**Kick-off: 7-inch FPV quadcopter, ready to fly except for the battery**

Inspection contractors and flying schools want a tough, hand-piloted quadcopter for masts, roofs and training. They already own six-cell batteries, goggles and radios, so they buy the aircraft wired and tested, without a battery. They crash often and repair it themselves. We plan 3,000 a year.

What it must do:

- Carry 1.6 kg on top, the buyer's battery and strap included.
- Give 20 N of thrust from each rotor at full power, on a pack that reads 25.2 V when full.
- Reach 100 km/h in level flight.
- Weigh no more than 650 g without the battery.
- Fit a case compartment 450 x 450 x 60 mm with the propellers on. The video antenna may come off.
- Let the pilot set the camera by hand anywhere from level to 35 degrees up, and hold it there.
- Fly in dry weather from -10 to 40 °C. Rain is not required.

What it must fit:

- Batteries with an XT60 plug.
- Flight boards with the standard 30.5 mm square of M3 holes, because buyers replace burnt boards with whatever is in stock.
- Pilots' radios on 915 MHz and analogue video receivers on 5.8 GHz.
- Video antennas with an SMA thread, which buyers change.

Repair: a broken arm must be changed in the field with hand tools within 20 minutes, without removing the flight boards or unsoldering anything.

Cost: 220 euros per aircraft in parts and labour. The pieces that we make ourselves may take 12 euros of that, tooling included.

Processes and suppliers are open. Please come back with a layout, the load cases and a list of what still has to be tested.

## Design

**What the rotors have to lift**

I plan on 550 g for the aircraft. With 1.6 kg on top that is 2.15 kg, or 21 N. Each rotor gives 5.3 N in a hover and 20 N at full power, so 80 N lifts 3.8 times the weight. At that moment the load on top presses down with 1.6 kg x 37 m/s², or about 60 N. These are the two main load cases: 20 N up at each motor and 60 N down on the deck.

Speed sets the propeller's pitch. At 21,500 rpm a 4-inch pitch advances 0.1016 m x 358 turns/s = 36 m/s, or 131 km/h. A 3-inch pitch gives 98 km/h before any slip and leaves no margin. I take a bought three-blade 7 x 4 in polycarbonate, two of each hand.

I estimate 0.27 N m for 20 N of thrust. A 2806.5 motor at 1300 rpm/V makes 7.3 mN m per ampere: 0.15 N m at 20 A steady and 0.3 N m at 42 A peak. A hover needs about 0.07 N m. Full power is therefore for seconds only. The motor drives the propeller directly, on its own 50 A channel.

**Seven-inch discs in a 450 mm case**

The case would allow motors 272 mm apart, which leaves 145 mm of arm outside its outermost bolt. Bending grows with the cube of that length. I put the motors 226 mm apart across and 222 mm along. The free arm is then 111 mm and bends less than half as much. Neighbouring discs keep at least 44 mm between them, and the blades pass 7 mm from the tail mount in plan. The discs span 404 x 400 mm.

**Four arms instead of one cross**

A one-piece cross needs a blank of about 264 x 260 mm, and one broken arm scraps it. Four separate arms need about 173 x 40 mm each, well under half the sheet. They are identical, and two are turned over.

Each arm has a fork that seats on a flight-stack screw, and an M3 bolt 47 mm from the middle. A post screw also passes through its root. The fork lets a broken arm slide outward while the stack screw stays in place.

**Phenolic sheet and its price in stiffness**

The 12 euros decide the frame's material. Carbon laminate is about five times as stiff, but its sheet costs several times as much and would take most of that sum before cutting. I choose phenolic laminate, 5 mm for the arms and 2 mm for the three plates. It is also an insulator, which suits a frame with antennas and open solder joints close by.

At full thrust the moment at an arm's outer bolt is 20 N x 111 mm = 2,220 N mm. About 13 mm of width remains beside the hole, so the stress is 2,220 / (13 x 5² / 6) = 41 MPa. Phenolic laminate breaks at 100 MPa or more in bending. Four-millimetre arms would see 64 MPa and bend twice as much.

That leaves out fatigue and the notch of the hole, which about doubles the stress at its edge; both must be worked out before release. Stiffness is the weak side. With 10 GPa and the 12.6 mm shank, the arm bends 20 x 111³ / (3 x 10,000 x 131) = 7 mm at full thrust. With 59 g of motor and propeller on its end, it swings at about 35 Hz.

All four shapes are routed flat. The windows and slots have inside radii of at least 1.1 mm, so a 2 mm cutter can make them.

**One clamp for arms, boards and ground**

An X-shaped clamp plate and the main plate hold the arm roots between them. Four M3 x 30 stack screws pass up through both into press nuts in the main plate, then carry the boards on silicone grommets. The boards come off without loosening the arms.

The arm bolts are 14 mm long. Two plates, an arm and a lock nut take 13 mm, and the last millimetre is what the aircraft stands on. This saves separate feet, at the price of worn bolt tips. Burrs there can jam the nuts in an arm change, so feet must be added unless a wear test clears the tips.

**Twenty-five millimetres between the decks**

The stack screws end 21 mm above the main plate, so 20 mm posts would put the top plate on their tips. I use eight bought brass posts of 25 mm, which leave 4 mm. The buyer's battery strap passes through that gap. The same height holds the 19 mm camera in front. Behind, the video transmitter stands on 12 mm standoffs over a 10 mm capacitor.

The top plate has windows 20 mm wide, with solid bars at the middle posts. A die-cut rubber pad, 2 mm thick, keeps the battery off the 1.65 mm screw heads and stops it sliding.

**Soft mounts for what sticks out**

The camera and both antennas are held in TPU, which yields in a crash. Printing needs no tools, but 12,000 pieces a year favour moulds. Every moulding therefore has 0.6 degrees of draft.

Two identical cheeks press onto the front posts and grip the camera on friction pads. The lens would meet the top plate before it reaches 35 degrees, so the plate is notched, and the camera stops at 42 degrees.

The tail mount leans the video antenna back 30 degrees, which brings it nearer upright when the aircraft pitches forward. At 100 km/h the drag is about 0.4 N. I estimate that it lays the antenna back another 4 degrees.

The 915 MHz antenna lies under the rear right arm in a clip, held by two crossed ties.

**Leads for a hover and for full throttle**

At the full 1.6 kg, each rotor needs roughly 90 W in a hover. That is 360 W / 22.2 V = 16 A, well inside the plug's 60 A. Full throttle draws about 170 A, which plug and 12 AWG leads bear only for seconds. Nothing limits that time yet: a heat test must set it and the flight controller enforce it. There is no fuse, since a blown one drops the aircraft.

A tie round a sleeved post takes any pull off the battery terminals. Motor wires run along the arms under tape. The two boards share a 35 mm harness, long enough to lift the upper one off its screws.

**Putting it together and changing an arm**

The press nuts go in first, then the clamp plate on slack stack screws, the arms, posts and motors. The speed controller follows and is soldered while it is still open from above. Next come the flight controller, transmitter, camera, tail mount and receiver, then the top plate and pad. Propellers go on last.

To change an arm, the user cuts its tape, unscrews the motor with its wires still soldered, and removes the arm bolt and post screw. With the stack screws slackened, the arm slides out. On the rear right arm the receiver and antenna ties must be cut too.

**Against the brief**

- Case: met, 404 x 400 x 47 mm in 450 x 450 x 60 with the video antenna off.
- Mass: met by estimate, 550 g of 650.
- Load of 1.6 kg: not shown yet. The arms see 41 MPa before notch and fatigue; the rest of the frame and the flight itself are to be tested.
- Crashes: no load case yet; drop tests must confirm or resize arms and posts.
- 20 N per rotor at 25.2 V: to be tested; the estimated torque is within the motor's peak.
- 100 km/h: to be tested.
- Camera: range met, level to 42 degrees; its grip in flight is to be tested.
- -10 to 40 °C: to be tested. The motors stand in the propellers' air, the boards are open at the sides, and the transmitter has a fan. Nothing is sealed against rain.
- XT60, 30.5 mm boards, SMA, 915 MHz and 5.8 GHz: met.
- Arm change: met for access and soldering; the 20 minutes are to be tested.
- Cost: not costed; quotes, moulds included, must be held against the 220 and 12 euros. Phenolic sheet, separate arms, moulded mounts and bought posts serve it.
- 3,000 a year: routing, die cutting and moulding suit it.
- Sold tested: the check of each aircraft is still to be written.

The main risk is the 35 Hz arm, which may limit how sharply the flight controller can be tuned. Arms of 6 mm would raise it by about 30 %; a loaded tuning flight must decide. The antenna tie clears flat ground by only 0.2 mm, so it will touch on rough ground. Arm bolts of 16 mm would add 2 mm and should replace the 14 mm ones.

design.py (build123d, millimetres) builds the pieces and their assembly, and ends with product, the parts list, where each made piece names the folder of its shop programs. Its other words: bodies: what moves as one, the first standing still; joins: how the copies of a body hold; joints: a tree, each at 0 in the pose drawn; holds_by: the pair that keeps a setting, or hand, or load; cables: drawn only; order: each copy with the way it comes from, and how far; show: about six seconds of the product at work; in_place: wound, tied or threaded where it sits; yearly: how many are made in a year; spec: the ratings, loads, sizes and flows of such a product; drives: what moves each axis; tools: tool points with their payload; balances: it walks, flies, swims or balances. Part 1 of 2:

FILE: design.py
"""7-inch FPV quadcopter, sold without its battery. The camera looks toward -y, so the aircraft's left is +x."""

import math

from build123d import *


UP = (Align.CENTER, Align.CENTER, Align.MIN)
DOWN = (Align.CENTER, Align.CENTER, Align.MAX)
LEAD_IN = 0.3
DRAFT = 0.6  # degrees, on all mouldings
M3_HOLE = 3.2
M2_HOLE = 2.2
GRIP = 0.2  # by which a soft moulding is narrower than what it holds

# Axes
MOTOR_X, MOTOR_Y = 113, 111
ARM_ANGLE = math.degrees(math.atan2(MOTOR_Y, MOTOR_X))
ARM_REACH = math.hypot(MOTOR_X, MOTOR_Y)
# Each rotor: side in x, side in y, sense (1 is anticlockwise from above), angle of a blade, angle of a spoke
ROTORS = {
    "front left": (1, -1, 1, 89.5, 39),
    "front right": (-1, -1, -1, 88, 33),
    "rear right": (-1, 1, 1, 27, 48),
    "rear left": (1, 1, -1, 31, 60),
}
CORNERS = [rotor[:2] for rotor in ROTORS.values()]

# Levels
PLATE_T = 2
ARM_T = 5
POST_L = 25
ARM_BOLT_L = 14
CLAMP_Z = ARM_BOLT_L - ARM_T - 2 * PLATE_T  # it stands on the tips of the arm bolts
ARM_Z = CLAMP_Z + PLATE_T
MAIN_Z = ARM_Z + ARM_T
DECK_Z = MAIN_Z + PLATE_T
TOP_Z = DECK_Z + POST_L
PAD_Z = TOP_Z + PLATE_T

# The X that clamp plate, arm roots and main plate share
WAIST = 24.5
BOW = 32
LOBE_L, LOBE_W = 51.5, 15.5
ARM_BOLT_U = 47
STACK = 30.5  # flight stack standard, M3
SMALL_STACK = 20  # small stack and video transmitter standard, M2
SPARE_X = 16
CLAMP_SLOT = (9, 31)
MAIN_SLOT = (14, 31)
PRESS_NUT_HOLE = 4.2  # M3 broaching nut
INSIDE_R = 1.6

# Posts and body
POST_AF = 4.7
POST_THREAD = 8
POST_BORE = 5.1  # of the soft sleeves: round, so that it grips the hexagon's corners at whatever angle the post stops
FRONT_POST = (13.2, -66.5)
MID_POST = (13.4, 29.5)
REAR_POST = (11.7, 83)
BODY_W = 36
NOSE_NOTCH_Y, TOP_NOTCH_Y = -62, -60.5
VTX_Y = 55
VENT_X, VENT_W, VENT_L, VENT_PITCH = 4, 4.6, 14, 18
BUMP_R = 4
MAIN_TAIL = [(18, 20, 0), (18, 88.5, 6), (8.5, 88.5, 5), (3, 84, 7)]  # half outline: x, y, corner radius
TOP_TAIL = [(18, 74, 30), (17.2, 86.5, 4), (12, 90.3, 3), (5, 83, 4), (5, 75.5, INSIDE_R)]
WINDOW_W, WINDOW_POINT, WINDOW_R = 20, 6.5, 5
WINDOWS = [(-44.5, 22.5), (-15, 22.5), (14.5, 22.5), (51, 31)]  # y, length between the points
PAD_T = 2
PAD_FRONT, PAD_REAR = -59.5, 75
PAD_NOTCH_W, PAD_NOTCH_ANGLE, PAD_CORNER_R = 7.2, 22, 0.8

# Arm: u runs along it from the aircraft's middle, v across it
SHANK_W, SHANK_FROM = 12.6, 100
# Half outline of the motor pad: u from the motor's axis, v, corner radius
MOTOR_PAD = [(-20, SHANK_W / 2, 30), (-6.5, 11, 5), (0, 8, 5), (6.5, 11.2, 5)]
TIP_U, TIP_R = 28.5, 2
TIP_WINDOW = [(9.5, -5.4, 1.1), (19.2, 0, 1.1), (9.5, 5.4, 1.1)]
MOTOR_PCD, SMALL_MOTOR_PCD = 19, 16  # motor standard, 4 x M3
SHAFT_HOLE = 8
SEAM = 0.2  # each arm stands this far off the middle lines
FORK_LEAD_IN = 0.8
ROOT_CUT = [(SEAM, 17), (6, 17), (19, 4), (19, SEAM)]  # clears the slot and the spare holes

# Propeller 7 x 4 x 3
PROP_R, PROP_PITCH, BLADES = 88.9, 101.6, 3
HUB_D, HUB_H, HUB_BORE = 14.2, 7, 5.1  # on an M5 motor shaft
HUB_CORE_D, HUB_CORE_R, HUB_CORE_DEPTH = 1.8, 4.8, 5  # cored from below between the blades
# Blade: radius, leading edge, trailing edge, thickness, and how round its tail is, from 0 (sharp) to 1 (an ellipse)
BLADE = [(4, 4, -3.4, 4, 1), (7, 5, -4.4, 3.9, 0.95), (10, 6.2, -5.5, 3.5, 0.8), (15, 7.6, -7.2, 2.8, 0.55), (20, 8.3, -7.9, 2.4, 0.4), (30, 9, -8.1, 2.1, 0.35), (40, 9.1, -7.8, 1.8, 0.35),
         (50, 8.8, -7, 1.6, 0.35), (60, 8.2, -5.8, 1.4, 0.35), (70, 7.2, -4.3, 1.15, 0.4), (80, 5.9, -2.6, 0.85, 0.45), (85, 5, -1.8, 0.7, 0.5), (87.5, 4.1, -1.5, 0.6, 0.5), (PROP_R, 2.4, -1.4, 0.45, 0.5)]
BLADE_RISE, BLADE_ROOT_RISE = 5.6, 0.33  # at most, and for each mm of radius: toward the root the twist eases, so that the blade stays within the hub's height
BLADE_CAMBER = 0.035  # of the chord
ROOT_FILLET = 1.2

# Motor 2806.5: heights from its mounting face
BELL_D, SEAT_H, SEAT_D, SHAFT_D, STUD_L = 33.4, 20, 12, 5, 14.5
FOOT_H, FOOT_W, FOOT_R, TUBE_D, TUBE_H = 3.5, 6.4, 13, 13, 15
LEAD_OUT, LEAD_W = 17, 7.6
BEARING_D, BEARING_W, BEARING_SPLIT = 11, 5, 6.9  # 685 ball bearing, drawn as two rings
BEARING_Z = (2.5, TUBE_H - BEARING_W)
STATOR_D, STATOR_H, STATOR_Z, TEETH, TOOTH_W, YOKE_R, SHOE_T, SLOT_W = 28, 6.5, 7.5, 12, 2.2, 8.2, 1, 1.4
COIL_R, COIL_W, COIL_OVER = (8.5, 12.7), (4.2, 6.2), 1.7
MAGNETS, MAGNET_T, MAGNET_H, MAGNET_W, AIR_GAP = 14, 1.5, 7.5, 5.6, 0.2
RING_Z, RING_H = 5.5, 9.5
SPOKES, SPOKE_W, SPOKE_T, RIM_H, RIM_W = 5, 2.3, 1.6, 3, 2.4
ORING_CORD, WASHER_T = 0.8, 0.5
COLLAR_D, COLLAR_H = 6.7, 1
SHAFT_END_Z = BEARING_Z[0] - ORING_CORD
NUT_FLANGE_D, NUT_AF, NUT_H = 11.4, 8, 6.8

# Camera, 19 mm micro standard
CAMERA_W, CAMERA_BACK, CAMERA_FRONT = 19, 4, 4.5
LENS_D, LENS_L = 14.6, 13.8
CAMERA_Y, CAMERA_Z = -60, DECK_Z + POST_L / 2
CAMERA_TILT = 20
CAMERA_DOWN, CAMERA_UP = -43, 42  # the lens meets a plate at each end
CAMERA_THREAD = 4  # M2, in brass inserts
CAMERA_PLUG = (4, 5)  # x and z of the plug on its back
CHEEK_SLEEVE_D, CHEEK_T, CHEEK_L, CHEEK_PAD_D, CHEEK_PAD_H = 8.6, 2.4, 16, 7, 0.3
CHEEK_SQUEEZE = 0.3  # each screw is turned three quarters of a turn past touching

# Tail mount and video antenna, SMA standard
TAIL_SLEEVE_D = 9.4
TAIL_WALL, TAIL_WINDOW_R = 2.6, 3
LEDGE_X, LEDGE_Y, LEDGE_DROP = (15.8, 16.8), (93, 108.3), 1  # a ledge along each web, which widens by a step
GUSSET = [(7.4, 84.5), (12.2, 92)]  # from each sleeve to its web
SHELF_W, SHELF_Y, SHELF_T, SHELF_TILT = 28.8, (105.5, 117), 3, 30
TAIL_END_H, TAIL_RIB_T = 16, 2.2  # the webs run to the shelf's end, where a rib joins them
SMA_Y, SMA_D, SMA_HOLE, SMA_SCREWS = 112.3, 6.35, 6.5, 12.2
SMA_Z = TOP_Z - (SMA_Y - SHELF_Y[0]) * math.tan(math.radians(SHELF_TILT))
SMA_FLANGE, SMA_OUT, SMA_TAIL = (16, 5.8, 2), 7.5, 6
SMA_NUT_AF, SMA_NUT_L, SMA_NUT_Z = 8, 8, 2.5
ANTENNA_L, STEM_D, BOOT_D, BOOT_L, STEM_BEND = 160, 3.8, 6, 25, 17
BOOT_RIBS, BOOT_RIB_Z, BOOT_RIB_PITCH, BOOT_RIB_R = 3, 11.5, 2.6, 0.5
CAP_D, CAP_L = 15.6, 15

# Flight stack
BOARD_T, BOARD_HOLE = 1.6, 4
GROMMET_D, GROMMET_FLANGE = 6, 2.8  # 8 high when free; the stack nuts squeeze it by a tenth
GROMMET_H = 2 * GROMMET_FLANGE + BOARD_T
PRESS_NUT_D, PRESS_NUT_H, PRESS_NUT_SHANK = 5.6, 1.5, 1.5
PRESS_NUT_BITE = 0.04  # its knurl is 4.7 across and cuts into the laminate
ESC_Z = DECK_Z + PRESS_NUT_H + GROMMET_FLANGE
FC_Z = ESC_Z + GROMMET_H
ESC_SIZE, ESC_WINGS, FC_SIZE = (38, 40), (46, 33), (36, 36)
MOTOR_TAB_X, MOTOR_TAB_Y, MOTOR_TAB = 21.4, (3.2, 7.2, 11.2), (3.2, 2.8, 1.8)
BATTERY_TAB_X, BATTERY_TAB_Y, BATTERY_TAB = 5, 22.5, (7, 5, 0.6)
SIGNAL_PAD, SIGNAL_PITCH = (2.1, 2.1, 0.2), 2.8
FRONT_PADS = [(SIGNAL_PITCH * (k - 3), -16.5) for k in range(7)]
REAR_PADS = [(SIGNAL_PITCH * (k - 3.5), y) for y in (16.3, 13.5) for k in range(8)]
SIDE_PAD, SIDE_PADS = (2, 1.1, 0.2), [(-8.8, y) for y in (-14.1, -12.5, -10.9)]
SOCKET, SOCKET_WALL = (10.4, 4.4, 2.9), 0.5  # JST SH, 8 ways at 1 mm
SOCKET_PLACES = [(0, -ESC_SIZE[1] / 2, ESC_Z), (0, -FC_SIZE[1] / 2, FC_Z)]  # each mouth lies at its board's front edge
HARNESS_L = 35  # from plug to plug, enough to lift the flight controller off its screws
PLUG_OUT, PLUG_GRIP = 1.5, 0.04  # the plug is held by small ribs
CAPACITOR_D, CAPACITOR_L, CAPACITOR_Y = 10, 20, 40
LEG_D, LEG_PITCH, LEG_L = 2, 5, 3  # each leg is cropped, soldered to a flexible lead and sleeved
XT60 = (15.6, 16, 8.1)
XT60_CAP_L, XT60_PINS = 8, 7.2
XT60_PANEL, XT60_GRIPS, XT60_GRIP_PITCH, XT60_RELIEF = (8, 6), 4, 1.4, 0.3  # a sunk panel in each face, and grooves across its edges
XT60_AT, XT60_ANGLE = (76.5, 96, 20.5), 57  # unplugged, it hangs on its leads just below the blades

# Radios
VTX_SIZE, VTX_FAN_D, VTX_FAN_Y = (26, 34, 7), 14, -1.5
SPACER_AF, SPACER_L, SPACER_STUD, SPACER_THREAD = 4, 12, 3, 4  # M2 male-female standoff
VTX_Z = DECK_Z + SPACER_L
MMCX_X, MMCX_L = -5, 9
RX_SIZE, RX_AT, RX_SHIELD_H, RX_SLEEVE_L, RX_SLEEVE_T = (17, 11, 1), (-28, 29.5), 1.5, 12, 0.2
RX_FOAM_T, RX_FOAM_NOTCH = 4, 6.4  # the pad carries the whole receiver, and is notched round the arm bolt's head
RX_Z = DECK_Z + RX_FOAM_T + RX_SLEEVE_T
RX_TIE_U, RX_TIE_SLANT = 41.5, 14
T_U, T_SPAN, T_BODY_D, T_BODY_L, T_STUB_D, T_STUB_L = 115.5, 152, 4, 30, 3, 7
T_WIRE_D, T_CAP_D, T_CAP_L, T_COLLAR_D, T_COLLAR_L = 1.2, 2.4, 14, 4.6, 2.5
CLIP_L, CLIP_H, CLIP_LIP_T, CLIP_LIP_H = 10, 4.8, 1.5, 2
TIE_W, TIE_T, TIE_HEAD, TIE_CROSS = 2.5, 1, (4.7, 3.6, 5), 27
LEAD_TIE_Z, LEAD_TIE_LEAN = 27, 45  # the battery leads' strain relief
POST_SLEEVE_D, POST_SLEEVE_L = 7.4, 22  # a silicone tube, which keeps these leads off the post's corners
MOTOR_WIRE_D, BATTERY_WIRE_D, CAPACITOR_WIRE_D, SIGNAL_WIRE_D, COAX_D = 2.2, 4.2, 1.6, 0.8, 1.2
WIRE_PITCH = 2.3
TAPE_T, INNER_WRAP, RADIO_WRAP, OUTER_WRAP = 0.4, (60, 77), (67, 84), (121, 136)


def on_arm(u, v=0):
    """x and y of a place on the rear left arm."""
    at = Vector(u, v).rotate(Axis.Z, ARM_ANGLE)
    return at.X, at.Y


def fourfold(x, y):
    return [(sx * x, sy * y) for sx, sy in CORNERS]


def both_sides(x, y):
    return [(x, y), (-x, y)]


ARM_BOLTS = fourfold(*on_arm(ARM_BOLT_U))
STACK_SCREWS = fourfold(STACK / 2, STACK / 2)
MID_POSTS = fourfold(*MID_POST)
END_POSTS = both_sides(*FRONT_POST) + both_sides(*REAR_POST)
SPARE_HOLES = fourfold(SMALL_STACK / 2, SMALL_STACK / 2) + both_sides(SPARE_X, 0)
VTX_SCREWS = [(x, VTX_Y + y) for x, y in fourfold(SMALL_STACK / 2, SMALL_STACK / 2)]
VTX_SPARE_HOLES = [(x, VTX_Y + y) for x, y in STACK_SCREWS]
MOTOR_SCREWS = fourfold(MOTOR_PCD / 8 ** 0.5, MOTOR_PCD / 8 ** 0.5)


def rounded_outline(corners):
    """A polygon through (x, y, corner radius)."""
    with BuildSketch(mode=Mode.PRIVATE) as outline:
        with BuildLine():
            Polyline([corner[:2] for corner in corners], close=True)
        make_face()
        for x, y, radius in corners:
            if radius:
                fillet(outline.vertices().sort_by_distance((x, y, 0))[0], radius)
    return outline.sketch_local


def mirrored_in_x(half):
    return half + [(-x, y, radius) for x, y, radius in reversed(half)]


def shank_half_width(u):
    return max(SHANK_W, LOBE_W + (SHANK_W - LOBE_W) * (u - LOBE_L) / (SHANK_FROM - LOBE_L)) / 2


# ---------------------------------------------------------------- frame


def cross_outline():
    """The X with its four square-ended lobes."""
    sin, cos = math.sin(math.radians(ARM_ANGLE)), math.cos(math.radians(ARM_ANGLE))
    waist_r = (WAIST * sin - LOBE_W / 2) / (1 - sin)
    neck = (WAIST + waist_r * (1 - sin), waist_r * cos)
    with BuildSketch(mode=Mode.PRIVATE) as cross:
        with BuildLine():
            TangentArc((WAIST, 0), neck, tangent=(0, 1))
            Polyline(neck, on_arm(LOBE_L, -LOBE_W / 2), on_arm(LOBE_L, LOBE_W / 2))
            TangentArc((0, BOW), on_arm(LOBE_L, LOBE_W / 2), tangent=(1, 0))
            Polyline((0, BOW), (0, 0), (WAIST, 0))
        make_face()
        mirror(about=Plane.YZ)
        mirror(about=Plane.XZ)
    return cross.sketch_local


def nose_outline(notch_y, back_y):
    """Two round ears for the front posts, with a notch for the lens between them."""
    x, y = FRONT_POST
    ear_r = BODY_W / 2 - x
    with BuildSketch(mode=Mode.PRIVATE) as nose:
        with BuildLine():
            Polyline((-BODY_W / 2, y), (-BODY_W / 2, back_y), (BODY_W / 2, back_y), (BODY_W / 2, y))
            for side in (1, -1):
                ThreePointArc((side * BODY_W / 2, y), (side * x, y - ear_r), (side * (x - ear_r), y))
            ThreePointArc((x - ear_r, y), (0, notch_y), (ear_r - x, y))
        make_face()
    return nose.sketch_local


def window_corners(y, length):
    side = length / 2 - WINDOW_POINT
    corners = [(0, -length / 2), (WINDOW_W / 2, -side), (WINDOW_W / 2, side), (0, length / 2), (-WINDOW_W / 2, side), (-WINDOW_W / 2, -side)]
    return [(a, y + b, WINDOW_R) for a, b in corners]


def pad_corners():
    """The pad's outline, with a slanted notch round each middle screw."""
    edge, r = BODY_W / 2, PAD_NOTCH_W / 2
    out, across = Vector(1, 0).rotate(Axis.Z, -PAD_NOTCH_ANGLE), Vector(0, 1).rotate(Axis.Z, -PAD_NOTCH_ANGLE)
    half = [(edge, PAD_FRONT, PAD_CORNER_R)]
    for y in (-MID_POST[1], MID_POST[1]):
        low, high = (Vector(MID_POST[0], y) - out * r + across * side * r for side in (-1, 1))
        mouths = [(edge, p.Y + (edge - p.X) * out.Y / out.X, PAD_CORNER_R) for p in (low, high)]
        half += [mouths[0], (low.X, low.Y, r - 0.2), (high.X, high.Y, r - 0.2), mouths[1]]
    return mirrored_in_x(half + [(edge, PAD_REAR, PAD_CORNER_R)])


def make_arm():
    half = [(LOBE_L, LOBE_W / 2, 0), (SHANK_FROM, SHANK_W / 2, 0)] + [(ARM_REACH + u, v, r) for u, v, r in MOTOR_PAD]
    shank = [(u, -v, r) for u, v, r in half] + [(ARM_REACH + TIP_U, 0, TIP_R)] + half[::-1]
    with BuildSketch() as root:
        add(cross_outline())
        Polygon(*ROOT_CUT, (2 * BOW, SEAM), (2 * BOW, 2 * BOW), (SEAM, 2 * BOW), align=None, mode=Mode.INTERSECT)
        with Locations(on_arm(ARM_BOLT_U), MID_POST):
            Circle(M3_HOLE / 2, mode=Mode.SUBTRACT)
        with Locations(Vector(STACK / 2, STACK / 2) - on_arm(STACK / 4)):  # a fork round the stack screw, so that an arm is changed with the stack in place
            SlotCenterToCenter(STACK / 2, M3_HOLE, rotation=ARM_ANGLE, mode=Mode.SUBTRACT)
        chamfer(root.vertices().sort_by_distance((0, 0, 0))[:2], FORK_LEAD_IN)
    with BuildPart() as arm:
        with BuildSketch():
            add(root.sketch, rotation=-ARM_ANGLE)
            add(rounded_outline(shank))
            with Locations((ARM_REACH, 0)):
                Circle(SHAFT_HOLE / 2, mode=Mode.SUBTRACT)
                add(rounded_outline(TIP_WINDOW), mode=Mode.SUBTRACT)
                with PolarLocations((MOTOR_PCD + SMALL_MOTOR_PCD) / 4, 4, 45):
                    SlotCenterToCenter((MOTOR_PCD - SMALL_MOTOR_PCD) / 2, M3_HOLE, mode=Mode.SUBTRACT)
        extrude(amount=ARM_T)
    return arm.part


def make_clamp_plate():
    with BuildPart() as plate:
        with BuildSketch():
            add(cross_outline())
            RectangleRounded(*CLAMP_SLOT, INSIDE_R, mode=Mode.SUBTRACT)
        extrude(amount=PLATE_T)
        with Locations(*ARM_BOLTS, *STACK_SCREWS, *MID_POSTS):
            Hole(M3_HOLE / 2)
        with Locations(*SPARE_HOLES):
            Hole(M2_HOLE / 2)
    return plate.part


def make_main_plate():
    with BuildPart() as plate:
        with BuildSketch() as outline:
            add(cross_outline())
            add(nose_outline(NOSE_NOTCH_Y, 0))
            add(rounded_outline(mirrored_in_x(MAIN_TAIL)))
            with Locations(*both_sides(STACK / 2, VTX_Y + STACK / 2)):
                Circle(BUMP_R)
            roots = [v for v in outline.vertices() if abs(abs(v.X) - BODY_W / 2) < 0.01 and (BOW < abs(v.Y) < LOBE_L or VTX_Y < v.Y < VTX_Y + STACK / 2 + BUMP_R)]
            fillet(roots, INSIDE_R)
            RectangleRounded(*MAIN_SLOT, INSIDE_R, mode=Mode.SUBTRACT)
            with Locations((0, VTX_Y)):
                with GridLocations(2 * VENT_X, VENT_PITCH, 2, 2):
                    SlotOverall(VENT_L, VENT_W, rotation=90, mode=Mode.SUBTRACT)
        extrude(amount=PLATE_T)
        with Locations(*ARM_BOLTS, *MID_POSTS, *END_POSTS, *VTX_SPARE_HOLES):
            Hole(M3_HOLE / 2)
        with Locations(*STACK_SCREWS):
            Hole(PRESS_NUT_HOLE / 2)
        with Locations(*SPARE_HOLES, *VTX_SCREWS):
            Hole(M2_HOLE / 2)
    return plate.part


def make_top_plate():
    with BuildPart() as plate:
        with BuildSketch():
            add(nose_outline(TOP_NOTCH_Y, 0))
            add(rounded_outline(mirrored_in_x([(BODY_W / 2, 0, 0)] + TOP_TAIL)))
            for window in WINDOWS:
                add(rounded_outline(window_corners(*window)), mode=Mode.SUBTRACT)
        extrude(amount=PLATE_T)
        with Locations(*MID_POSTS, *END_POSTS):
            Hole(M3_HOLE / 2)
    return plate.part


def make_battery_pad():
    with BuildPart() as pad:
        with BuildSketch():
            add(rounded_outline(pad_corners()))
            for window in WINDOWS:
                add(rounded_outline(window_corners(*window)), mode=Mode.SUBTRACT)
        extrude(amount=PAD_T)
    return pad.part


# ---------------------------------------------------------------- mouldings


def post_room():
    """The bore of a sleeve, about its middle: it grips the post most at its waist and opens to each end."""
    straight = POST_L / 2 - 2 * LEAD_IN
    mouth = POST_BORE / 2 + math.tan(math.radians(DRAFT)) * straight
    with BuildPart(mode=Mode.PRIVATE) as room:
        with BuildSketch(Plane.XZ):
            Polygon((0, 0), (POST_BORE / 2, 0), (mouth, straight), (mouth + LEAD_IN, POST_L / 2), (0, POST_L / 2), align=None)
        revolve(axis=Axis.Z)
        mirror(about=Plane.XY)
    return room.part


CHEEK_IN = CAMERA_W / 2 - FRONT_POST[0]  # the pad that bears on the camera, from the post's axis
CHEEK_FLAT = CHEEK_IN + CHEEK_PAD_H  # sleeve and web stand back to here, so that the camera's corners swing past them
CHEEK_OUT = CHEEK_FLAT + CHEEK_T + CHEEK_PAD_H
CHEEK_PIVOT = CAMERA_Y - FRONT_POST[1]


def make_camera_cheek():
    """About the middle of its post; turned over, it serves the other side."""
    with BuildPart() as cheek:
        with BuildSketch():
            Circle(CHEEK_SLEEVE_D / 2)
            with Locations((CHEEK_FLAT, 0)):
                Rectangle(CHEEK_SLEEVE_D, CHEEK_SLEEVE_D, align=(Align.MAX, Align.CENTER), mode=Mode.SUBTRACT)
            add(rounded_outline([(CHEEK_FLAT, 0, 0), (CHEEK_FLAT + CHEEK_T, 0, 0), (CHEEK_FLAT + CHEEK_T, CHEEK_L, 0.8), (CHEEK_FLAT, CHEEK_L, 0.8)]))
        extrude(amount=POST_L / 2, taper=DRAFT)
        mirror(about=Plane.XY)
        with BuildSketch(Plane.YZ.offset(CHEEK_IN)):  # friction pad and seat of the screw
            with Locations((CHEEK_PIVOT, 0)):
                Circle(CHEEK_PAD_D / 2)
        extrude(amount=CHEEK_OUT - CHEEK_IN)
        with BuildSketch(Plane.YZ.offset(CHEEK_IN)):
            with Locations((CHEEK_PIVOT, 0)):
                Circle(M2_HOLE / 2)
        extrude(amount=CHEEK_OUT - CHEEK_IN, mode=Mode.SUBTRACT)
        add(post_room(), mode=Mode.SUBTRACT)
    return cheek.part


SHELF = Plane((0, SMA_Y - REAR_POST[1], SMA_Z - TOP_Z), (1, 0, 0), Vector(0, 0, 1).rotate(Axis.X, -SHELF_TILT))  # in the tail mount


SHELF_HOLES = [(0, SMA_HOLE), (SMA_SCREWS / 2, M2_HOLE), (-SMA_SCREWS / 2, M2_HOLE)]  # SMA two-hole flange: x, diameter


def make_tail_mount():
    """About the middle between the tops of the rear posts. It tapers downward, for draft."""
    slope, fall = math.tan(math.radians(DRAFT)), math.tan(math.radians(SHELF_TILT))
    x, y = REAR_POST
    front, rear, outer, inner = SHELF_Y[0] - y, SHELF_Y[1] - y, SHELF_W / 2, SHELF_W / 2 - TAIL_WALL
    step, end = LEDGE_Y[0] - y, LEDGE_Y[1] - y
    thick, drop = SHELF_T / math.cos(math.radians(SHELF_TILT)), (rear - front) * fall
    foot = rear - slope * (TAIL_END_H - drop)
    with BuildPart() as shelf:
        with BuildSketch(Plane.YZ):  # with the rib under its rear edge
            rib = rear - TAIL_RIB_T
            Polygon((front - TAIL_WINDOW_R, 0), (front - TAIL_WINDOW_R, -thick), (front, -thick), (rib, (front - rib) * fall - thick), (rib + rear - foot, -TAIL_END_H), (rear, -TAIL_END_H), (rear, 0), align=None)
        extrude(amount=inner + TAIL_WALL / 2, both=True)
        for z in (0, -POST_L):  # the window, whose round corners run out into the webs
            with BuildSketch(Plane.XY.offset(z)):
                RectangleRounded(2 * (inner + 0.1 - slope * z), 2 * (front - 0.2 - slope * z), TAIL_WINDOW_R)
        loft(ruled=True, mode=Mode.SUBTRACT)
    with BuildPart() as mount:
        with BuildSketch(Plane.XZ):  # web
            Polygon((inner, 0), (inner + slope * POST_L, -POST_L), (outer - slope * POST_L, -POST_L), (outer, 0), align=None)
        extrude(amount=-rear)
        with Locations((x, 0, 0)):
            Cone(TAIL_SLEEVE_D / 2 - slope * POST_L, TAIL_SLEEVE_D / 2, POST_L, align=DOWN)
        with BuildSketch(Plane.XY.offset(-LEDGE_DROP)):  # ledge
            Polygon((x, 0), (LEDGE_X[0], 0), (LEDGE_X[0], step), (LEDGE_X[1], step), (LEDGE_X[1], end), (outer - 1, end), (outer - 1, x), align=None)
        extrude(amount=-TAIL_WALL, taper=DRAFT)
        with BuildSketch():  # gusset
            Polygon((outer - 1, 0), *[(a, b - y) for a, b in reversed(GUSSET)], align=None)
        extrude(amount=-TAIL_WALL, taper=DRAFT)
        with Locations((x, 0, -POST_L / 2)):
            add(post_room(), mode=Mode.SUBTRACT)
        mirror(about=Plane.YZ)
        add(shelf.part)
        with BuildSketch(Plane.YZ):  # its outline from the side
            Polygon((-x, 0), (-x, -POST_L), (TAIL_SLEEVE_D / 2, -POST_L), (front, -TAIL_END_H), (foot, -TAIL_END_H), (rear, -drop), (front, 0), align=None)
        extrude(amount=BODY_W, both=True, mode=Mode.INTERSECT)
        for hole_x, d in SHELF_HOLES:  # each flares from its waist, forward above and backward below, so that the two mould halves core it
            flare = SHELF_T / 2 * (fall + 2 * slope)
            for depth, shift in ((0, -flare), (SHELF_T / 2, 0), (SHELF_T, flare)):
                with BuildSketch(SHELF.offset(-depth)):
                    with Locations((hole_x, shift / 2)):
                        SlotCenterToCenter(0.1 + abs(shift), d, rotation=90)
            loft(ruled=True, mode=Mode.SUBTRACT)
    return mount.part


CLIP_W = SHANK_W + 2 * CLIP_LIP_T


def clip_grooves(beyond):
    """The T of grooves in which the antenna lies; they open upward and run out so far beyond the clip."""
    slope = math.tan(math.radians(DRAFT))
    with BuildPart(mode=Mode.PRIVATE) as grooves:
        for plane, d, amount, both in ((Plane.XZ, T_BODY_D - GRIP, CLIP_W / 2 + beyond, True), (Plane.YZ, T_STUB_D + GRIP, -CLIP_L / 2 - beyond, False)):
            top = d / 2 + slope * (T_BODY_D / 2 + CLIP_LIP_H)
            with BuildSketch(plane):
                with BuildLine():
                    ThreePointArc((-d / 2, -T_BODY_D / 2), (0, -(T_BODY_D + d) / 2), (d / 2, -T_BODY_D / 2))
                    Polyline((d / 2, -T_BODY_D / 2), (top, CLIP_LIP_H), (-top, CLIP_LIP_H), (-d / 2, -T_BODY_D / 2))
                make_face()
            extrude(amount=amount, both=both)
    return grooves.part


def make_antenna_clip():
    """A saddle under the arm, whose underside lies at z = 0."""
    with BuildPart() as clip:
        for height in (CLIP_LIP_H, -CLIP_H):
            with BuildSketch():
                Rectangle(CLIP_L, CLIP_W)
            extrude(amount=height, taper=DRAFT)
        with BuildSketch(Plane.YZ):  # the arm's seat, between lips with a lead-in
            Polygon(((GRIP - SHANK_W) / 2, 0), ((SHANK_W - GRIP) / 2, 0), (SHANK_W / 2 + LEAD_IN, CLIP_LIP_H), (-SHANK_W / 2 - LEAD_IN, CLIP_LIP_H), align=None)
        extrude(amount=CLIP_L, both=True, mode=Mode.SUBTRACT)
        add(clip_grooves(1), mode=Mode.SUBTRACT)
    return clip.part


# ---------------------------------------------------------------- propellers, bought


def blade_section(station, sense):
    """A cambered aerofoil with a round nose; it is thickest at about a third of its chord."""
    r, lead, trail, thick, roundness = station
    chord, count = lead - trail, 24
    rise = min(chord * PROP_PITCH / (2 * math.pi * r), r * BLADE_ROOT_RISE, BLADE_RISE)
    points = []
    for k in range(count):
        turn = 2 * math.pi * k / count
        t = (1 - math.cos(turn)) / 2  # 0 at the leading edge, 1 at the trailing edge
        camber_line = HUB_H / 2 + rise * (0.5 - t) + BLADE_CAMBER * chord * (4 * t * (1 - t) - 1)
        half = thick / 2 * math.sin(turn) * (roundness + (1 - roundness) * 1.6 * (1 - t))
        points.append((r, sense * (lead - t * chord), camber_line + half))
    return Face(Wire([Edge.make_spline(points, periodic=True, parameters=list(range(count + 1)))]))


def propeller(sense):
    with BuildPart() as blade:
        loft([blade_section(station, sense) for station in BLADE])
    with BuildPart() as prop:
        Cylinder(HUB_D / 2, HUB_H, align=UP, rotation=(0, 0, 180 / BLADES))
        with PolarLocations(0, BLADES):
            add(blade.part)
        fillet([edge for edge in prop.edges().filter_by(GeomType.BSPLINE) if math.hypot(edge.center().X, edge.center().Y) < HUB_D], ROOT_FILLET)
        Hole(HUB_BORE / 2)
        Cone(HUB_BORE / 2 + LEAD_IN, HUB_BORE / 2, LEAD_IN, align=UP, mode=Mode.SUBTRACT)
        with PolarLocations(HUB_CORE_R, BLADES, 180 / BLADES):
            Cylinder(HUB_CORE_D / 2, HUB_CORE_DEPTH, align=UP, mode=Mode.SUBTRACT)
    return prop.part


def make_propeller_ccw():
    return propeller(1)


def make_propeller_cw():
    return propeller(-1)


# ---------------------------------------------------------------- motor, a bought unit; its leads leave toward -x

MAGNET_R = STATOR_D / 2 + AIR_GAP
RING_TOP = RING_Z + RING_H


def ring(outside, inside, height, z=0):
    with BuildPart(mode=Mode.PRIVATE) as made:
        with BuildSketch(Plane.XY.offset(z)):
            Circle(outside / 2)
            Circle(inside / 2, mode=Mode.SUBTRACT)
        extrude(amount=height)
    return made.part


def make_motor_base():
    with BuildPart() as base:
        with BuildSketch():
            Circle(TUBE_D / 2 + 1)
            for angle in (45, -45):
                SlotOverall(2 * FOOT_R, FOOT_W, rotation=angle)
            Rectangle(LEAD_OUT, LEAD_W, align=(Align.MAX, Align.CENTER))  # the leads' sleeve, drawn as part of the base
        extrude(amount=FOOT_H)
        Cylinder(TUBE_D / 2 + 0.6, STATOR_Z, align=UP)  # the stator's shoulder
        Cylinder(TUBE_D / 2, TUBE_H, align=UP)
        Hole(BEARING_D / 2 - 0.7)
        Cylinder(BEARING_D / 2, BEARING_Z[0] + BEARING_W, align=UP, mode=Mode.SUBTRACT)
        with Locations((0, 0, BEARING_Z[1])):
            Cylinder(BEARING_D / 2, BEARING_W, align=UP, mode=Mode.SUBTRACT)
        with Locations(*MOTOR_SCREWS):
            Cylinder(1.5, FOOT_H, align=UP, mode=Mode.SUBTRACT)
    return base.part


def make_motor_stator():
    with BuildPart() as stator:
        with BuildSketch(Plane.XY.offset(STATOR_Z)):
            Circle(STATOR_D / 2)
            Circle(STATOR_D / 2 - SHOE_T, mode=Mode.SUBTRACT)
            with PolarLocations(STATOR_D / 2, TEETH, 180 / TEETH):
                Rectangle(4 * SHOE_T, SLOT_W, mode=Mode.SUBTRACT)
            Circle(YOKE_R)
            with PolarLocations(0, TEETH):
                Rectangle(STATOR_D / 2 - SHOE_T / 2, TOOTH_W, align=(Align.MIN, Align.CENTER))
            Circle(TUBE_D / 2, mode=Mode.SUBTRACT)
        extrude(amount=STATOR_H)
    return stator.part


def make_motor_winding():
    middle = STATOR_Z + STATOR_H / 2
    with BuildPart() as coil:
        for r, width in zip(COIL_R, COIL_W):
            with BuildSketch(Plane.YZ.offset(r)):
                with Locations((0, middle)):
                    RectangleRounded(width, STATOR_H + 2 * COIL_OVER, 0.45 * width)
        loft(ruled=True)
        with Locations((0, 0, middle)):
            Box(STATOR_D, TOOTH_W, STATOR_H, mode=Mode.SUBTRACT)
    with BuildPart() as winding:
        with PolarLocations(0, TEETH):
            add(coil.part)
        add(ring(2 * COIL_R[0] + 2, 2 * COIL_R[0] - 1, 1.2, STATOR_Z - COIL_OVER - 0.4))  # the crossovers from coil to coil
    return winding.part


def make_bearing_outer():
    return ring(BEARING_D, BEARING_SPLIT + 0.1, BEARING_W)


def make_bearing_inner():
    return ring(BEARING_SPLIT, SHAFT_D, BEARING_W)


def make_motor_rotor_ring():
    return ring(BELL_D, 2 * (MAGNET_R + MAGNET_T), RING_H, RING_Z)


def make_motor_magnet():
    with BuildPart() as magnet:
        add(ring(2 * (MAGNET_R + MAGNET_T), 2 * MAGNET_R, MAGNET_H, STATOR_Z + (STATOR_H - MAGNET_H) / 2))
        Box(BELL_D, MAGNET_W, SEAT_H, align=(Align.MIN, Align.CENTER, Align.MIN), mode=Mode.INTERSECT)
    return magnet.part


def make_motor_bell():
    rim_r, rim_top = BELL_D / 2 - RIM_W, RING_TOP + RIM_H
    with BuildSketch() as windows:
        Circle(rim_r)
        Circle(SEAT_D / 2 + 0.2, mode=Mode.SUBTRACT)
        with PolarLocations(0, SPOKES):
            Rectangle(BELL_D, SPOKE_W, align=(Align.MIN, Align.CENTER), mode=Mode.SUBTRACT)
        fillet(windows.vertices(), 1.3)
    with BuildPart() as bell:
        with BuildSketch(Plane.XZ):
            Polygon((SHAFT_D / 2, TUBE_H + COLLAR_H), (COLLAR_D / 2 + 1, TUBE_H + COLLAR_H), (SEAT_D / 2, SEAT_H - 1 - SPOKE_T), (rim_r + 0.3, rim_top - SPOKE_T),
                    (rim_r + 0.3, RING_TOP), (BELL_D / 2, RING_TOP), (BELL_D / 2, rim_top - 0.9), (BELL_D / 2 - 0.9, rim_top), (rim_r - 0.3, rim_top),
                    (SEAT_D / 2, SEAT_H - 0.7), (SEAT_D / 2, SEAT_H), (SHAFT_D / 2, SEAT_H), align=None)
        revolve(axis=Axis.Z)
        extrude(windows.sketch, amount=SEAT_H, mode=Mode.SUBTRACT)
    return bell.part


def make_motor_shaft():
    with BuildPart() as shaft:
        with Locations((0, 0, SHAFT_END_Z)):
            Cylinder(SHAFT_D / 2, SEAT_H + STUD_L - SHAFT_END_Z, align=UP)
        chamfer(shaft.edges().sort_by(Axis.Z)[-1], 0.5)
        with Locations((0, 0, TUBE_H)):  # the collar carries the bell and bears on the upper inner ring
            Cylinder(COLLAR_D / 2, COLLAR_H, align=UP)
        with Locations((0, 0, SHAFT_END_Z)):
            Cylinder(1.5, 6, align=UP, mode=Mode.SUBTRACT)
        Hole(1.1)  # hollow
    return shaft.part


def make_motor_o_ring():
    with BuildPart() as o_ring:
        Torus((SHAFT_D + ORING_CORD) / 2, ORING_CORD / 2)
    return o_ring.part


def make_motor_washer():
    return ring(BEARING_SPLIT, M3_HOLE, WASHER_T)


# ---------------------------------------------------------------- standard parts


def screw(d, length, head, drive):
    """head: three points of an arc, from the edge of its flat top round to its rim. drive: a hexagon socket's width, or 0 for a cross recess."""
    top = head[0][1]
    with BuildPart(mode=Mode.PRIVATE) as made:
        with BuildSketch(Plane.XZ):
            with BuildLine():
                Polyline(head[-1], (head[-1][0], 0), (d / 2, 0), (d / 2, 0.12 * d - length), (0.38 * d, -length), (0, -length), (0, top), head[0])
                ThreePointArc(*head)
            make_face()
        revolve(axis=Axis.Z)
        with BuildSketch(Plane.XY.offset(top)):
            if drive:
                RegularPolygon(drive / 2, 6, major_radius=False)
            else:
                Rectangle(d, d / 4)
                Rectangle(d / 4, d)
        extrude(amount=-0.6 * top, mode=Mode.SUBTRACT)
    return made.part


def button_screw(length):
    return screw(3, length, [(1.3, 1.65), (2.2, 1.1), (2.85, 0.25)], 2)


def pan_screw(length):
    return screw(3, length, [(1.6, 2.4), (2.45, 1.85), (2.8, 1)], 0)


def small_cap_screw(length):
    return screw(2, length, [(1.7, 2), (1.84, 1.94), (1.9, 1.8)], 1.5)


def hexagon(across, height, z=0):
    """A hexagon with its corners turned off at both ends and its flats across x."""
    with BuildPart(mode=Mode.PRIVATE) as made:
        with Locations((0, 0, z)):
            Cylinder(0.59 * across, height, align=UP)
        chamfer(made.edges().filter_by(GeomType.CIRCLE), 0.08 * across)
        with BuildSketch(Plane.XY.offset(z)):
            RegularPolygon(across / 2, 6, major_radius=False, rotation=30)
        extrude(amount=height, mode=Mode.INTERSECT)
    return made.part


def make_lock_nut():
    with BuildPart() as nut:
        add(hexagon(5.5, 2.4))
        with Locations((0, 0, 2.4)):
            Cone(2.6, 2.2, 1.6, align=UP)
        Hole(1.5)
    return nut.part


def make_propeller_nut():
    with BuildPart() as nut:
        Cylinder(NUT_FLANGE_D / 2, 0.9, align=UP)
        with Locations((0, 0, 0.9)):
            Cone(NUT_FLANGE_D / 2, NUT_AF / 2, 0.8, align=UP)
        add(hexagon(NUT_AF, 4.5, 0.3))
        Cylinder(NUT_AF / 2 - 0.2, NUT_H, align=UP)  # the crown that holds the nylon ring
        fillet(nut.edges().sort_by(Axis.Z)[-1], 0.7)
        Hole(SHAFT_D / 2)
    return nut.part


def make_press_nut():
    with BuildPart() as nut:
        Cylinder(PRESS_NUT_D / 2, PRESS_NUT_H, align=UP)
        Cylinder((PRESS_NUT_HOLE + PRESS_NUT_BITE) / 2, PRESS_NUT_SHANK, align=DOWN)
        Hole(1.5)
    return nut.part


def make_post():
    with BuildPart() as post:
        add(hexagon(POST_AF, POST_L))
        with Locations((0, 0, 0), (0, 0, POST_L - POST_THREAD)):
            Cylinder(1.5, POST_THREAD, align=UP, mode=Mode.SUBTRACT)
    return post.part


def make_grommet():
    """z = 0 is the underside of its board."""
    with BuildPart() as grommet:
        with Locations((0, 0, -GROMMET_FLANGE), (0, 0, BOARD_T)):
            Cylinder(GROMMET_D / 2, GROMMET_FLANGE, align=UP)
        fillet(grommet.edges().filter_by(GeomType.CIRCLE), 0.5)
        Cylinder(BOARD_HOLE / 2, BOARD_T, align=UP)
        Hole(1.55)
    return grommet.part


def make_spacer():
    """Its stud points up, into the video transmitter."""
    with BuildPart() as spacer:
        add(hexagon(SPACER_AF, SPACER_L))
        with Locations((0, 0, SPACER_L)):
            Cylinder(1, SPACER_STUD, align=UP)
        chamfer(spacer.edges().sort_by(Axis.Z)[-1], 0.25)
        Cylinder(1, SPACER_THREAD, align=UP, mode=Mode.SUBTRACT)
    return spacer.part


def make_post_sleeve():
    return ring(POST_SLEEVE_D, POST_BORE, POST_SLEEVE_L)


# ---------------------------------------------------------------- flight stack, bought


def chips(places, size, z, align=UP):
    with BuildPart(mode=Mode.PRIVATE) as made:
        with Locations(*[(x, y, z) for x, y in places]):
            Box(*size, align=align)
    return made.part


def make_speed_controller():
    fets = [place for y in (1.9, 5.7, 9.5) for place in fourfold(16.3, y)]
    with BuildPart() as board:
        with BuildSketch():
            RectangleRounded(*ESC_SIZE, 3)
            RectangleRounded(*ESC_WINGS, 3)
            with Locations(*both_sides(BATTERY_TAB_X, BATTERY_TAB_Y - 1)):
                RectangleRounded(BATTERY_TAB[0], BATTERY_TAB[1] + 2, 0.5)
            with Locations(*STACK_SCREWS):
                Circle(BOARD_HOLE / 2, mode=Mode.SUBTRACT)
            with Locations(*fourfold(20.5, 14.5)):
                Circle(0.6, mode=Mode.SUBTRACT)
        extrude(amount=BOARD_T)
        add(chips(fets, (5, 3.3, 1), BOARD_T))  # 12 high-side MOSFETs
        add(chips(fets, (5, 3.3, 1), 0, DOWN))  # 12 low-side MOSFETs
        add(chips(fourfold(5, 5), (3, 3, 0.8), BOARD_T))  # a controller for each motor
        add(chips(fourfold(5, 5), (4, 4, 0.9), 0, DOWN))  # gate drivers
        add(chips([(0, 15.5)], (6.4, 3.2, 0.9), BOARD_T))  # current shunt
        add(chips([(x, -14) for x in (-7.5, -4.5, -1.5, 1.5, 4.5, 7.5)], (1.6, 3.2, 1.6), BOARD_T))  # ceramic capacitors
    return board.part


def make_flight_controller():
    with BuildPart() as board:
        with BuildSketch():
            RectangleRounded(*FC_SIZE, 3)
            with Locations(*STACK_SCREWS):
                Circle(3.5)
                Circle(BOARD_HOLE / 2, mode=Mode.SUBTRACT)
        extrude(amount=BOARD_T)
        add(chips([(0, 1)], (10, 10, 1.4), 0, DOWN))  # processor
        add(chips([(-11, 0)], (4.4, 9.7, 1.1), 0, DOWN))  # video overlay
        add(chips([(11, 3)], (5, 6, 1), 0, DOWN))  # flight log memory
        add(chips([(0, 0)], (3, 2.5, 0.9), BOARD_T))  # gyroscope and accelerometer
        add(chips([(5, 4), (-5, 4)], (2, 2.5, 0.9), BOARD_T))  # barometer, crystal
        add(chips([(-4, -7.5), (2, -7.5)], (4.4, 4.4, 2.6), BOARD_T))  # chokes of the 5 V and 9 V regulators
        add(chips([(-3.5, -12.5), (1.5, -12.5)], (3, 1.8, 1), BOARD_T))  # regulators
        add(chips([(2.2 * k, 9) for k in range(-4, 5)], (0.9, 1.7, 0.7), BOARD_T))  # filters
        add(chips([(3.2 * k, 6.8) for k in (-2, -1, 1, 2)], (1.7, 0.9, 0.7), BOARD_T))  # resistors
    return board.part


def make_usb_socket():
    """USB-C; the mouth looks along +x from the board's edge."""
    with BuildPart() as socket:
        with BuildSketch(Plane.YZ):
            with Locations((0, 1.6)):
                RectangleRounded(8.9, 3.2, 1.3)
        extrude(amount=-7.3)
        with BuildSketch(Plane.YZ):
            with Locations((0, 1.6)):
                RectangleRounded(8.3, 2.6, 1)
                Rectangle(6.7, 0.7, mode=Mode.SUBTRACT)
        extrude(amount=-6.2, mode=Mode.SUBTRACT)
    return socket.part


def make_motor_tab():
    with BuildPart() as tab:
        Box(*MOTOR_TAB, align=UP)
        fillet(tab.edges().filter_by(Axis.Z) + tab.edges().group_by(Axis.Z)[-1], 1)
    return tab.part


def make_battery_tab():
    with BuildPart() as tab:
        with BuildSketch():
            RectangleRounded(*BATTERY_TAB[:2], 0.5)
        extrude(amount=BATTERY_TAB[2])
    return tab.part


def make_signal_pad():
    return chips([(0, 0)], SIGNAL_PAD, 0)


def make_side_pad():
    return chips([(0, 0)], SIDE_PAD, 0)


def make_harness_socket():
    """Hangs under its board, with its mouth at y = 0."""
    wide, long, high = SOCKET
    with BuildPart() as socket:
        Box(wide, long, high, align=(Align.CENTER, Align.MIN, Align.MAX))
        with Locations((0, 0, -high / 2)):
            Box(wide - 2 * SOCKET_WALL, long - 1, high - 2 * SOCKET_WALL, align=(Align.CENTER, Align.MIN, Align.CENTER), mode=Mode.SUBTRACT)
    return socket.part


def make_harness_plug():
    wide, long, high = SOCKET
    with BuildPart() as plug:
        with Locations((0, 0, -high / 2)):
            Box(wide - 2 * SOCKET_WALL + PLUG_GRIP, long - 1, high - 2 * SOCKET_WALL + PLUG_GRIP, align=(Align.CENTER, Align.MIN, Align.CENTER))
            Box(wide, PLUG_OUT, high - SOCKET_WALL, align=(Align.CENTER, Align.MAX, Align.CENTER))
    return plug.part


def make_capacitor():
    """Along z, with its sleeved legs toward -z."""
    with BuildPart() as can:
        Cylinder(CAPACITOR_D / 2, CAPACITOR_L, align=UP)
        fillet(can.edges().filter_by(GeomType.CIRCLE), 0.6)
        with Locations((0, 0, 2.5)):
            Torus(CAPACITOR_D / 2 + 0.3, 0.7, mode=Mode.SUBTRACT)
        with Locations(*both_sides(LEG_PITCH / 2, 0)):
            Cylinder(LEG_D / 2, LEG_L, align=DOWN)
    return can.part


def xt60_outline(grow):
    """Wide along y; two corners are cut off, so that it goes in one way only."""
    w, h, cut = XT60[0] / 2 + grow, XT60[2] / 2 + grow, 2.6
    return rounded_outline([(-h, w, 0.5), (-h, cut - w, 0.5), (cut - h, -w, 0.5), (h - cut, -w, 0.5), (h, cut - w, 0.5), (h, w, 0.5)])


def make_battery_plug():
    """XT60; its mouth looks along +z."""
    with BuildPart() as plug:
        extrude(xt60_outline(0), amount=XT60[1], dir=(0, 0, 1))
        with BuildSketch(Plane.XY.offset(XT60[1])):
            add(xt60_outline(-0.8))
            with Locations((0, XT60_PINS / 2), (0, -XT60_PINS / 2)):
                Circle(1.75, mode=Mode.SUBTRACT)
        extrude(amount=-XT60[1] / 2, mode=Mode.SUBTRACT)
        with Locations(*[(x, 1, XT60[1] / 4) for x, _ in both_sides(XT60[2] / 2, 0)]):
            Box(2 * XT60_RELIEF, *XT60_PANEL, mode=Mode.SUBTRACT)
        with Locations(*[(0, side * XT60[0] / 2, XT60_GRIP_PITCH * (k + 1)) for side in (1, -1) for k in range(XT60_GRIPS)]):
            Box(XT60[2], 2 * XT60_RELIEF, XT60_GRIP_PITCH / 2, mode=Mode.SUBTRACT)
    return plug.part


def make_battery_plug_cap():
    with BuildPart() as cap:
        extrude(xt60_outline(0.2), amount=XT60_CAP_L, dir=(0, 0, -1))
        chamfer(cap.edges().group_by(Axis.Z)[0], 0.4)
        with Locations((0, XT60_PINS / 2), (0, -XT60_PINS / 2)):  # the leads pass through to the solder cups
            Hole(BATTERY_WIRE_D / 2 + 0.2)
    return cap.part


# ---------------------------------------------------------------- camera and radios, bought


def make_camera():
    """About its pivot; it looks along -y."""
    with BuildPart() as camera:
        with BuildSketch(Plane.XZ.offset(-CAMERA_BACK)):
            RectangleRounded(CAMERA_W, CAMERA_W, 2)
        extrude(amount=CAMERA_BACK + CAMERA_FRONT)
        with BuildSketch(Plane.XY):
            Polygon((0, -CAMERA_FRONT), (0, 1 - LENS_L), (LENS_D / 2 - 2, 1 - LENS_L), (LENS_D / 2 - 2, -LENS_L), (LENS_D / 2 - 0.7, -LENS_L), (LENS_D / 2, 0.7 - LENS_L),
                    (LENS_D / 2, 5 - LENS_L), (6, 5.8 - LENS_L), (6, -CAMERA_FRONT - 2), (LENS_D / 2, -CAMERA_FRONT - 2), (LENS_D / 2, -CAMERA_FRONT), align=None)
        revolve(axis=Axis.Y)
        for side in (1, -1):
            with BuildSketch(Plane.YZ.offset(side * CAMERA_W / 2)):
                Circle(1)
            extrude(amount=-side * CAMERA_THREAD, mode=Mode.SUBTRACT)
    return camera.part


def make_camera_lens():
    with BuildPart() as lens:
        with BuildSketch(Plane.XY):
            with BuildLine():
                Polyline((0, -LENS_L - 0.5), (0, 1 - LENS_L), (LENS_D / 2 - 2, 1 - LENS_L), (LENS_D / 2 - 2, 0.7 - LENS_L))
                TangentArc((0, -LENS_L - 0.5), (LENS_D / 2 - 2, 0.7 - LENS_L), tangent=(1, 0))
            make_face()
        revolve(axis=Axis.Y)
    return lens.part


def make_small_plug():
    """A socket with its plug in it, 6 ways at 1.25 mm; it stands on y = 0 and its wires leave toward +y."""
    with BuildPart() as plug:
        Box(10, 3.5, 3.4, align=(Align.CENTER, Align.MIN, Align.CENTER))
        Box(8.8, 4.5, 2.4, align=(Align.CENTER, Align.MIN, Align.CENTER))
    return plug.part

def make_video_transmitter():
    wide, long, high = VTX_SIZE
    with BuildPart() as case:
        with BuildSketch():
            RectangleRounded(wide, long, 2)
        extrude(amount=high)
        chamfer(case.edges().group_by(Axis.Z)[-1], 0.5)
        with BuildSketch(Plane.XY.offset(high)):  # the fan's intake, its hub and blades
            with Locations((0, VTX_FAN_Y)):
                Circle(VTX_FAN_D / 2)
                Circle(VTX_FAN_D / 2 - 2.5, mode=Mode.SUBTRACT)
                with PolarLocations(VTX_FAN_D / 2 - 1.7, 11):
                    Rectangle(2.6, 0.6, rotation=30, mode=Mode.SUBTRACT)
        extrude(amount=-2.5, mode=Mode.SUBTRACT)
        with Locations(*fourfold(SMALL_STACK / 2, SMALL_STACK / 2)):
            Cylinder(1, 4.5, align=UP, mode=Mode.SUBTRACT)
    return case.part


def make_coax_plug():
    """MMCX, along +y."""
    with BuildPart() as plug:
        with BuildSketch(Plane.XY):
            Polygon((0, 0), (1.8, 0), (1.8, 5), (1.2, 5.5), (1.2, MMCX_L), (0, MMCX_L), align=None)
        revolve(axis=Axis.Y)
    return plug.part


def make_sma_socket():
    """z = 0 is the top of the shelf."""
    with BuildPart() as socket:
        with BuildSketch(Plane.XY.offset(-SHELF_T)):
            SlotOverall(*SMA_FLANGE[:2])
            Circle(SMA_HOLE / 2 + 0.5)
            with Locations(*both_sides(SMA_SCREWS / 2, 0)):
                Circle(1, mode=Mode.SUBTRACT)
        extrude(amount=-SMA_FLANGE[2])
        with Locations((0, 0, -SHELF_T)):
            Cylinder(SMA_D / 2, SHELF_T + SMA_OUT, align=UP)
            Cylinder(1.6, SMA_FLANGE[2] + SMA_TAIL, align=DOWN)
        chamfer(socket.edges().sort_by(Axis.Z)[-1], 0.4)
    return socket.part


def make_antenna_nut():
    with BuildPart() as nut:
        add(hexagon(SMA_NUT_AF, SMA_NUT_L - 3, SMA_NUT_Z + 3))
        with Locations((0, 0, SMA_NUT_Z)):
            Cylinder(SMA_NUT_AF / 2 - 0.1, SMA_NUT_L, align=UP)
        Cylinder(SMA_D / 2, SMA_OUT, align=UP, mode=Mode.SUBTRACT)
    return nut.part


STEM_Z = SMA_NUT_Z + SMA_NUT_L
STEM_R = (ANTENNA_L - SMA_NUT_L - BOOT_L - CAP_L) / math.radians(STEM_BEND)
STEM_END = Location((0, -STEM_R, STEM_Z + BOOT_L), (STEM_BEND, 0, 0)) * Location((0, STEM_R, 0))


def make_antenna_stem():
    """Stiff coaxial cable, bent a little toward upright, in a tapered, ribbed boot."""
    with BuildPart() as stem:
        with BuildSketch(Plane.XZ):
            Polygon((0, STEM_Z), (BOOT_D / 2, STEM_Z), (BOOT_D / 2, STEM_Z + 0.45 * BOOT_L), (STEM_D / 2 + 0.3, STEM_Z + 0.7 * BOOT_L), (STEM_D / 2 + 0.3, STEM_Z + BOOT_L), (0, STEM_Z + BOOT_L), align=None)
            with Locations(*[(BOOT_D / 2 - 0.2 - 0.3 * k, STEM_Z + BOOT_RIB_Z + BOOT_RIB_PITCH * k) for k in range(BOOT_RIBS)]):
                Circle(BOOT_RIB_R)
        revolve(axis=Axis.Z)
        with BuildSketch(Plane.XY.offset(STEM_Z + BOOT_L)):
            Circle(STEM_D / 2)
        revolve(axis=Axis((0, -STEM_R, STEM_Z + BOOT_L), (1, 0, 0)), revolution_arc=STEM_BEND)
    return stem.part


def make_antenna_cap():
    with BuildPart() as cap:
        Cylinder(CAP_D / 2, CAP_L, align=UP)
        fillet(cap.edges().sort_by(Axis.Z)[0], 6)
        fillet(cap.edges().sort_by(Axis.Z)[-1], 2)
    return cap.part


def make_receiver():
    with BuildPart() as board:
        with BuildSketch():
            RectangleRounded(*RX_SIZE[:2], 0.8)
        extrude(amount=RX_SIZE[2])
        add(chips([(0, 0)], (6, 10, RX_SHIELD_H), RX_SIZE[2]))  # shielded radio
        add(chips([(-5.5, 2.5)], (2.5, 2.5, 0.8), RX_SIZE[2]))  # processor
    return board.part


def make_receiver_plug():
    """Its wires leave toward +x."""
    return chips([(5.9, -1)], (4.8, 6.4, RX_SHIELD_H), RX_SIZE[2])


def make_receiver_sleeve():
    """Clear heat-shrink tube, from the antenna's end of the board to the plug."""
    long, wide, thick = RX_SIZE
    outside, inside = drawn_round(both_flanks([(wide / 2, 0), (wide / 2, thick), (wide / 2 - 0.5, thick + RX_SHIELD_H)]), RX_SLEEVE_T)
    with BuildPart() as sleeve:
        extrude(Plane.YZ.offset(-long / 2) * (outside - inside), amount=RX_SLEEVE_L, dir=(1, 0, 0))
    return sleeve.part


def make_receiver_coax_plug():
    """U.FL."""
    with BuildPart() as plug:
        with Locations((-6, -2.5, RX_SIZE[2])):
            Cylinder(1.4, RX_SHIELD_H, align=UP)
    return plug.part


def make_foam_tape():
    """Stuck to the main plate only: with its tie cut, the receiver lifts aside and lays the arm bolt open."""
    bolt = Vector(ARM_BOLTS[2]) - Vector(RX_AT)
    with BuildPart() as pad:
        with BuildSketch():
            Rectangle(*RX_SIZE[:2])
            with Locations(bolt + (-RX_FOAM_NOTCH / 2, RX_FOAM_NOTCH / 2)):
                RectangleRounded(2 * RX_FOAM_NOTCH, 2 * RX_FOAM_NOTCH, RX_FOAM_NOTCH / 2, mode=Mode.SUBTRACT)
        extrude(amount=RX_FOAM_T)
    return pad.part


def make_t_antenna():
    """Its elements lie along y, and its lead leaves toward -x."""
    with BuildPart() as antenna:
        with BuildSketch(Plane.XY):
            collar = T_BODY_L / 2 - T_COLLAR_L
            Polygon((0, 0), (T_BODY_D / 2, 0), (T_BODY_D / 2, collar), (T_COLLAR_D / 2, collar), (T_COLLAR_D / 2, T_BODY_L / 2), (T_WIRE_D / 2, T_BODY_L / 2), (T_WIRE_D / 2, T_SPAN / 2 - T_CAP_L),
                    (T_CAP_D / 2, T_SPAN / 2 - T_CAP_L + 1), (T_CAP_D / 2, T_SPAN / 2 - 0.6), (T_CAP_D / 4, T_SPAN / 2), (0, T_SPAN / 2), align=None)
        revolve(axis=Axis.Y)
        mirror(about=Plane.XZ)
        with BuildSketch(Plane.YZ):
            Circle(T_STUB_D / 2)
        extrude(amount=-T_STUB_L)
    return antenna.part


# ---------------------------------------------------------------- tape and ties, bought; x runs along the arm, z = 0 is the arm's underside

WIRES_TOP = ARM_T + MOTOR_WIRE_D + 0.1
WIRES_HALF = WIRE_PITCH + MOTOR_WIRE_D / 2


def drawn_round(bundle, thickness):
    """The outside and the inside of a band round a bundle's corners (v, z)."""
    with BuildSketch(mode=Mode.PRIVATE) as inside:
        with BuildLine():
            Polyline(bundle, close=True)
        make_face()
    with BuildSketch(mode=Mode.PRIVATE) as outside:
        add(inside.sketch)
        offset(amount=thickness)
    return outside.sketch, inside.sketch


def both_flanks(half):
    return half + [(-v, z) for v, z in reversed(half)]


def tape_wrap(span, under=()):
    """under: the corner (v, z) of what it also holds beneath the arm."""
    ends = [[Plane.YZ.offset(u) * face for face in drawn_round(both_flanks([*under, (shank_half_width(u), 0), (shank_half_width(u), ARM_T), (WIRES_HALF, WIRES_TOP)]), TAPE_T)] for u in span]
    with BuildPart() as wrap:
        loft([end[0] for end in ends], ruled=True)
        loft([end[1] for end in ends], ruled=True, mode=Mode.SUBTRACT)
    return wrap.part


def make_inner_wrap():
    return tape_wrap(INNER_WRAP)


def make_radio_wrap():
    """The inner wrap of the arm that carries the receiver; it also keeps the antenna's lead from pulling at its plug."""
    return tape_wrap(RADIO_WRAP, [(SHANK_W / 2, -COAX_D - 0.1)])


def make_outer_wrap():
    return tape_wrap(OUTER_WRAP)


def cable_tie(bundle, angle, head):
    """A tie drawn round a bundle at a slant; head: the v and z of its ratchet's foot."""
    outside, inside = drawn_round(bundle, TIE_T)
    with BuildPart() as tie:
        extrude(Plane.YZ * (outside - inside), amount=BODY_W, both=True)
        Box(TIE_W, 2 * BODY_W, 2 * BODY_W, rotation=(0, 0, angle), mode=Mode.INTERSECT)
        v, z = head[0] + math.copysign(TIE_HEAD[1] / 2 + TIE_T / 2, head[0]), head[1]
        with BuildSketch(Plane.XY.offset(z)):
            with Locations((-v * math.tan(math.radians(angle)), v)):
                RectangleRounded(*TIE_HEAD[:2], 0.8)
        extrude(amount=TIE_HEAD[2])
    return tie.part


CLIP_BUNDLE = [(CLIP_W / 2, -CLIP_H), (CLIP_W / 2, CLIP_LIP_H), (SHANK_W / 2, ARM_T)]
CROSSING = WIRES_HALF + TIE_T


def make_lower_tie():
    return cable_tie(both_flanks(CLIP_BUNDLE + [(WIRES_HALF, WIRES_TOP)]), TIE_CROSS, (-CLIP_W / 2, 0))


def make_upper_tie():
    """It crosses over the lower one, above and below."""
    return cable_tie(both_flanks([(CROSSING, -CLIP_H - TIE_T)] + CLIP_BUNDLE + [(CROSSING, WIRES_TOP + TIE_T)]), -TIE_CROSS, (CLIP_W / 2, 0))


RX_TOP = RX_Z + RX_SIZE[2] + RX_SHIELD_H + RX_SLEEVE_T


def make_receiver_tie():
    top, bow_side = RX_TOP - ARM_Z, -10.6
    return cable_tie([(bow_side, -PLATE_T), (LOBE_W / 2, -PLATE_T), (LOBE_W / 2, top - RX_SHIELD_H), (LOBE_W / 2 - 1, top), (bow_side + 1, top), (bow_side, top - RX_SHIELD_H)], RX_TIE_SLANT, (bow_side, ARM_T))


LEAD_REACH = (POST_SLEEVE_D + BATTERY_WIRE_D) / 2  # from the post's axis to the middle of the leads
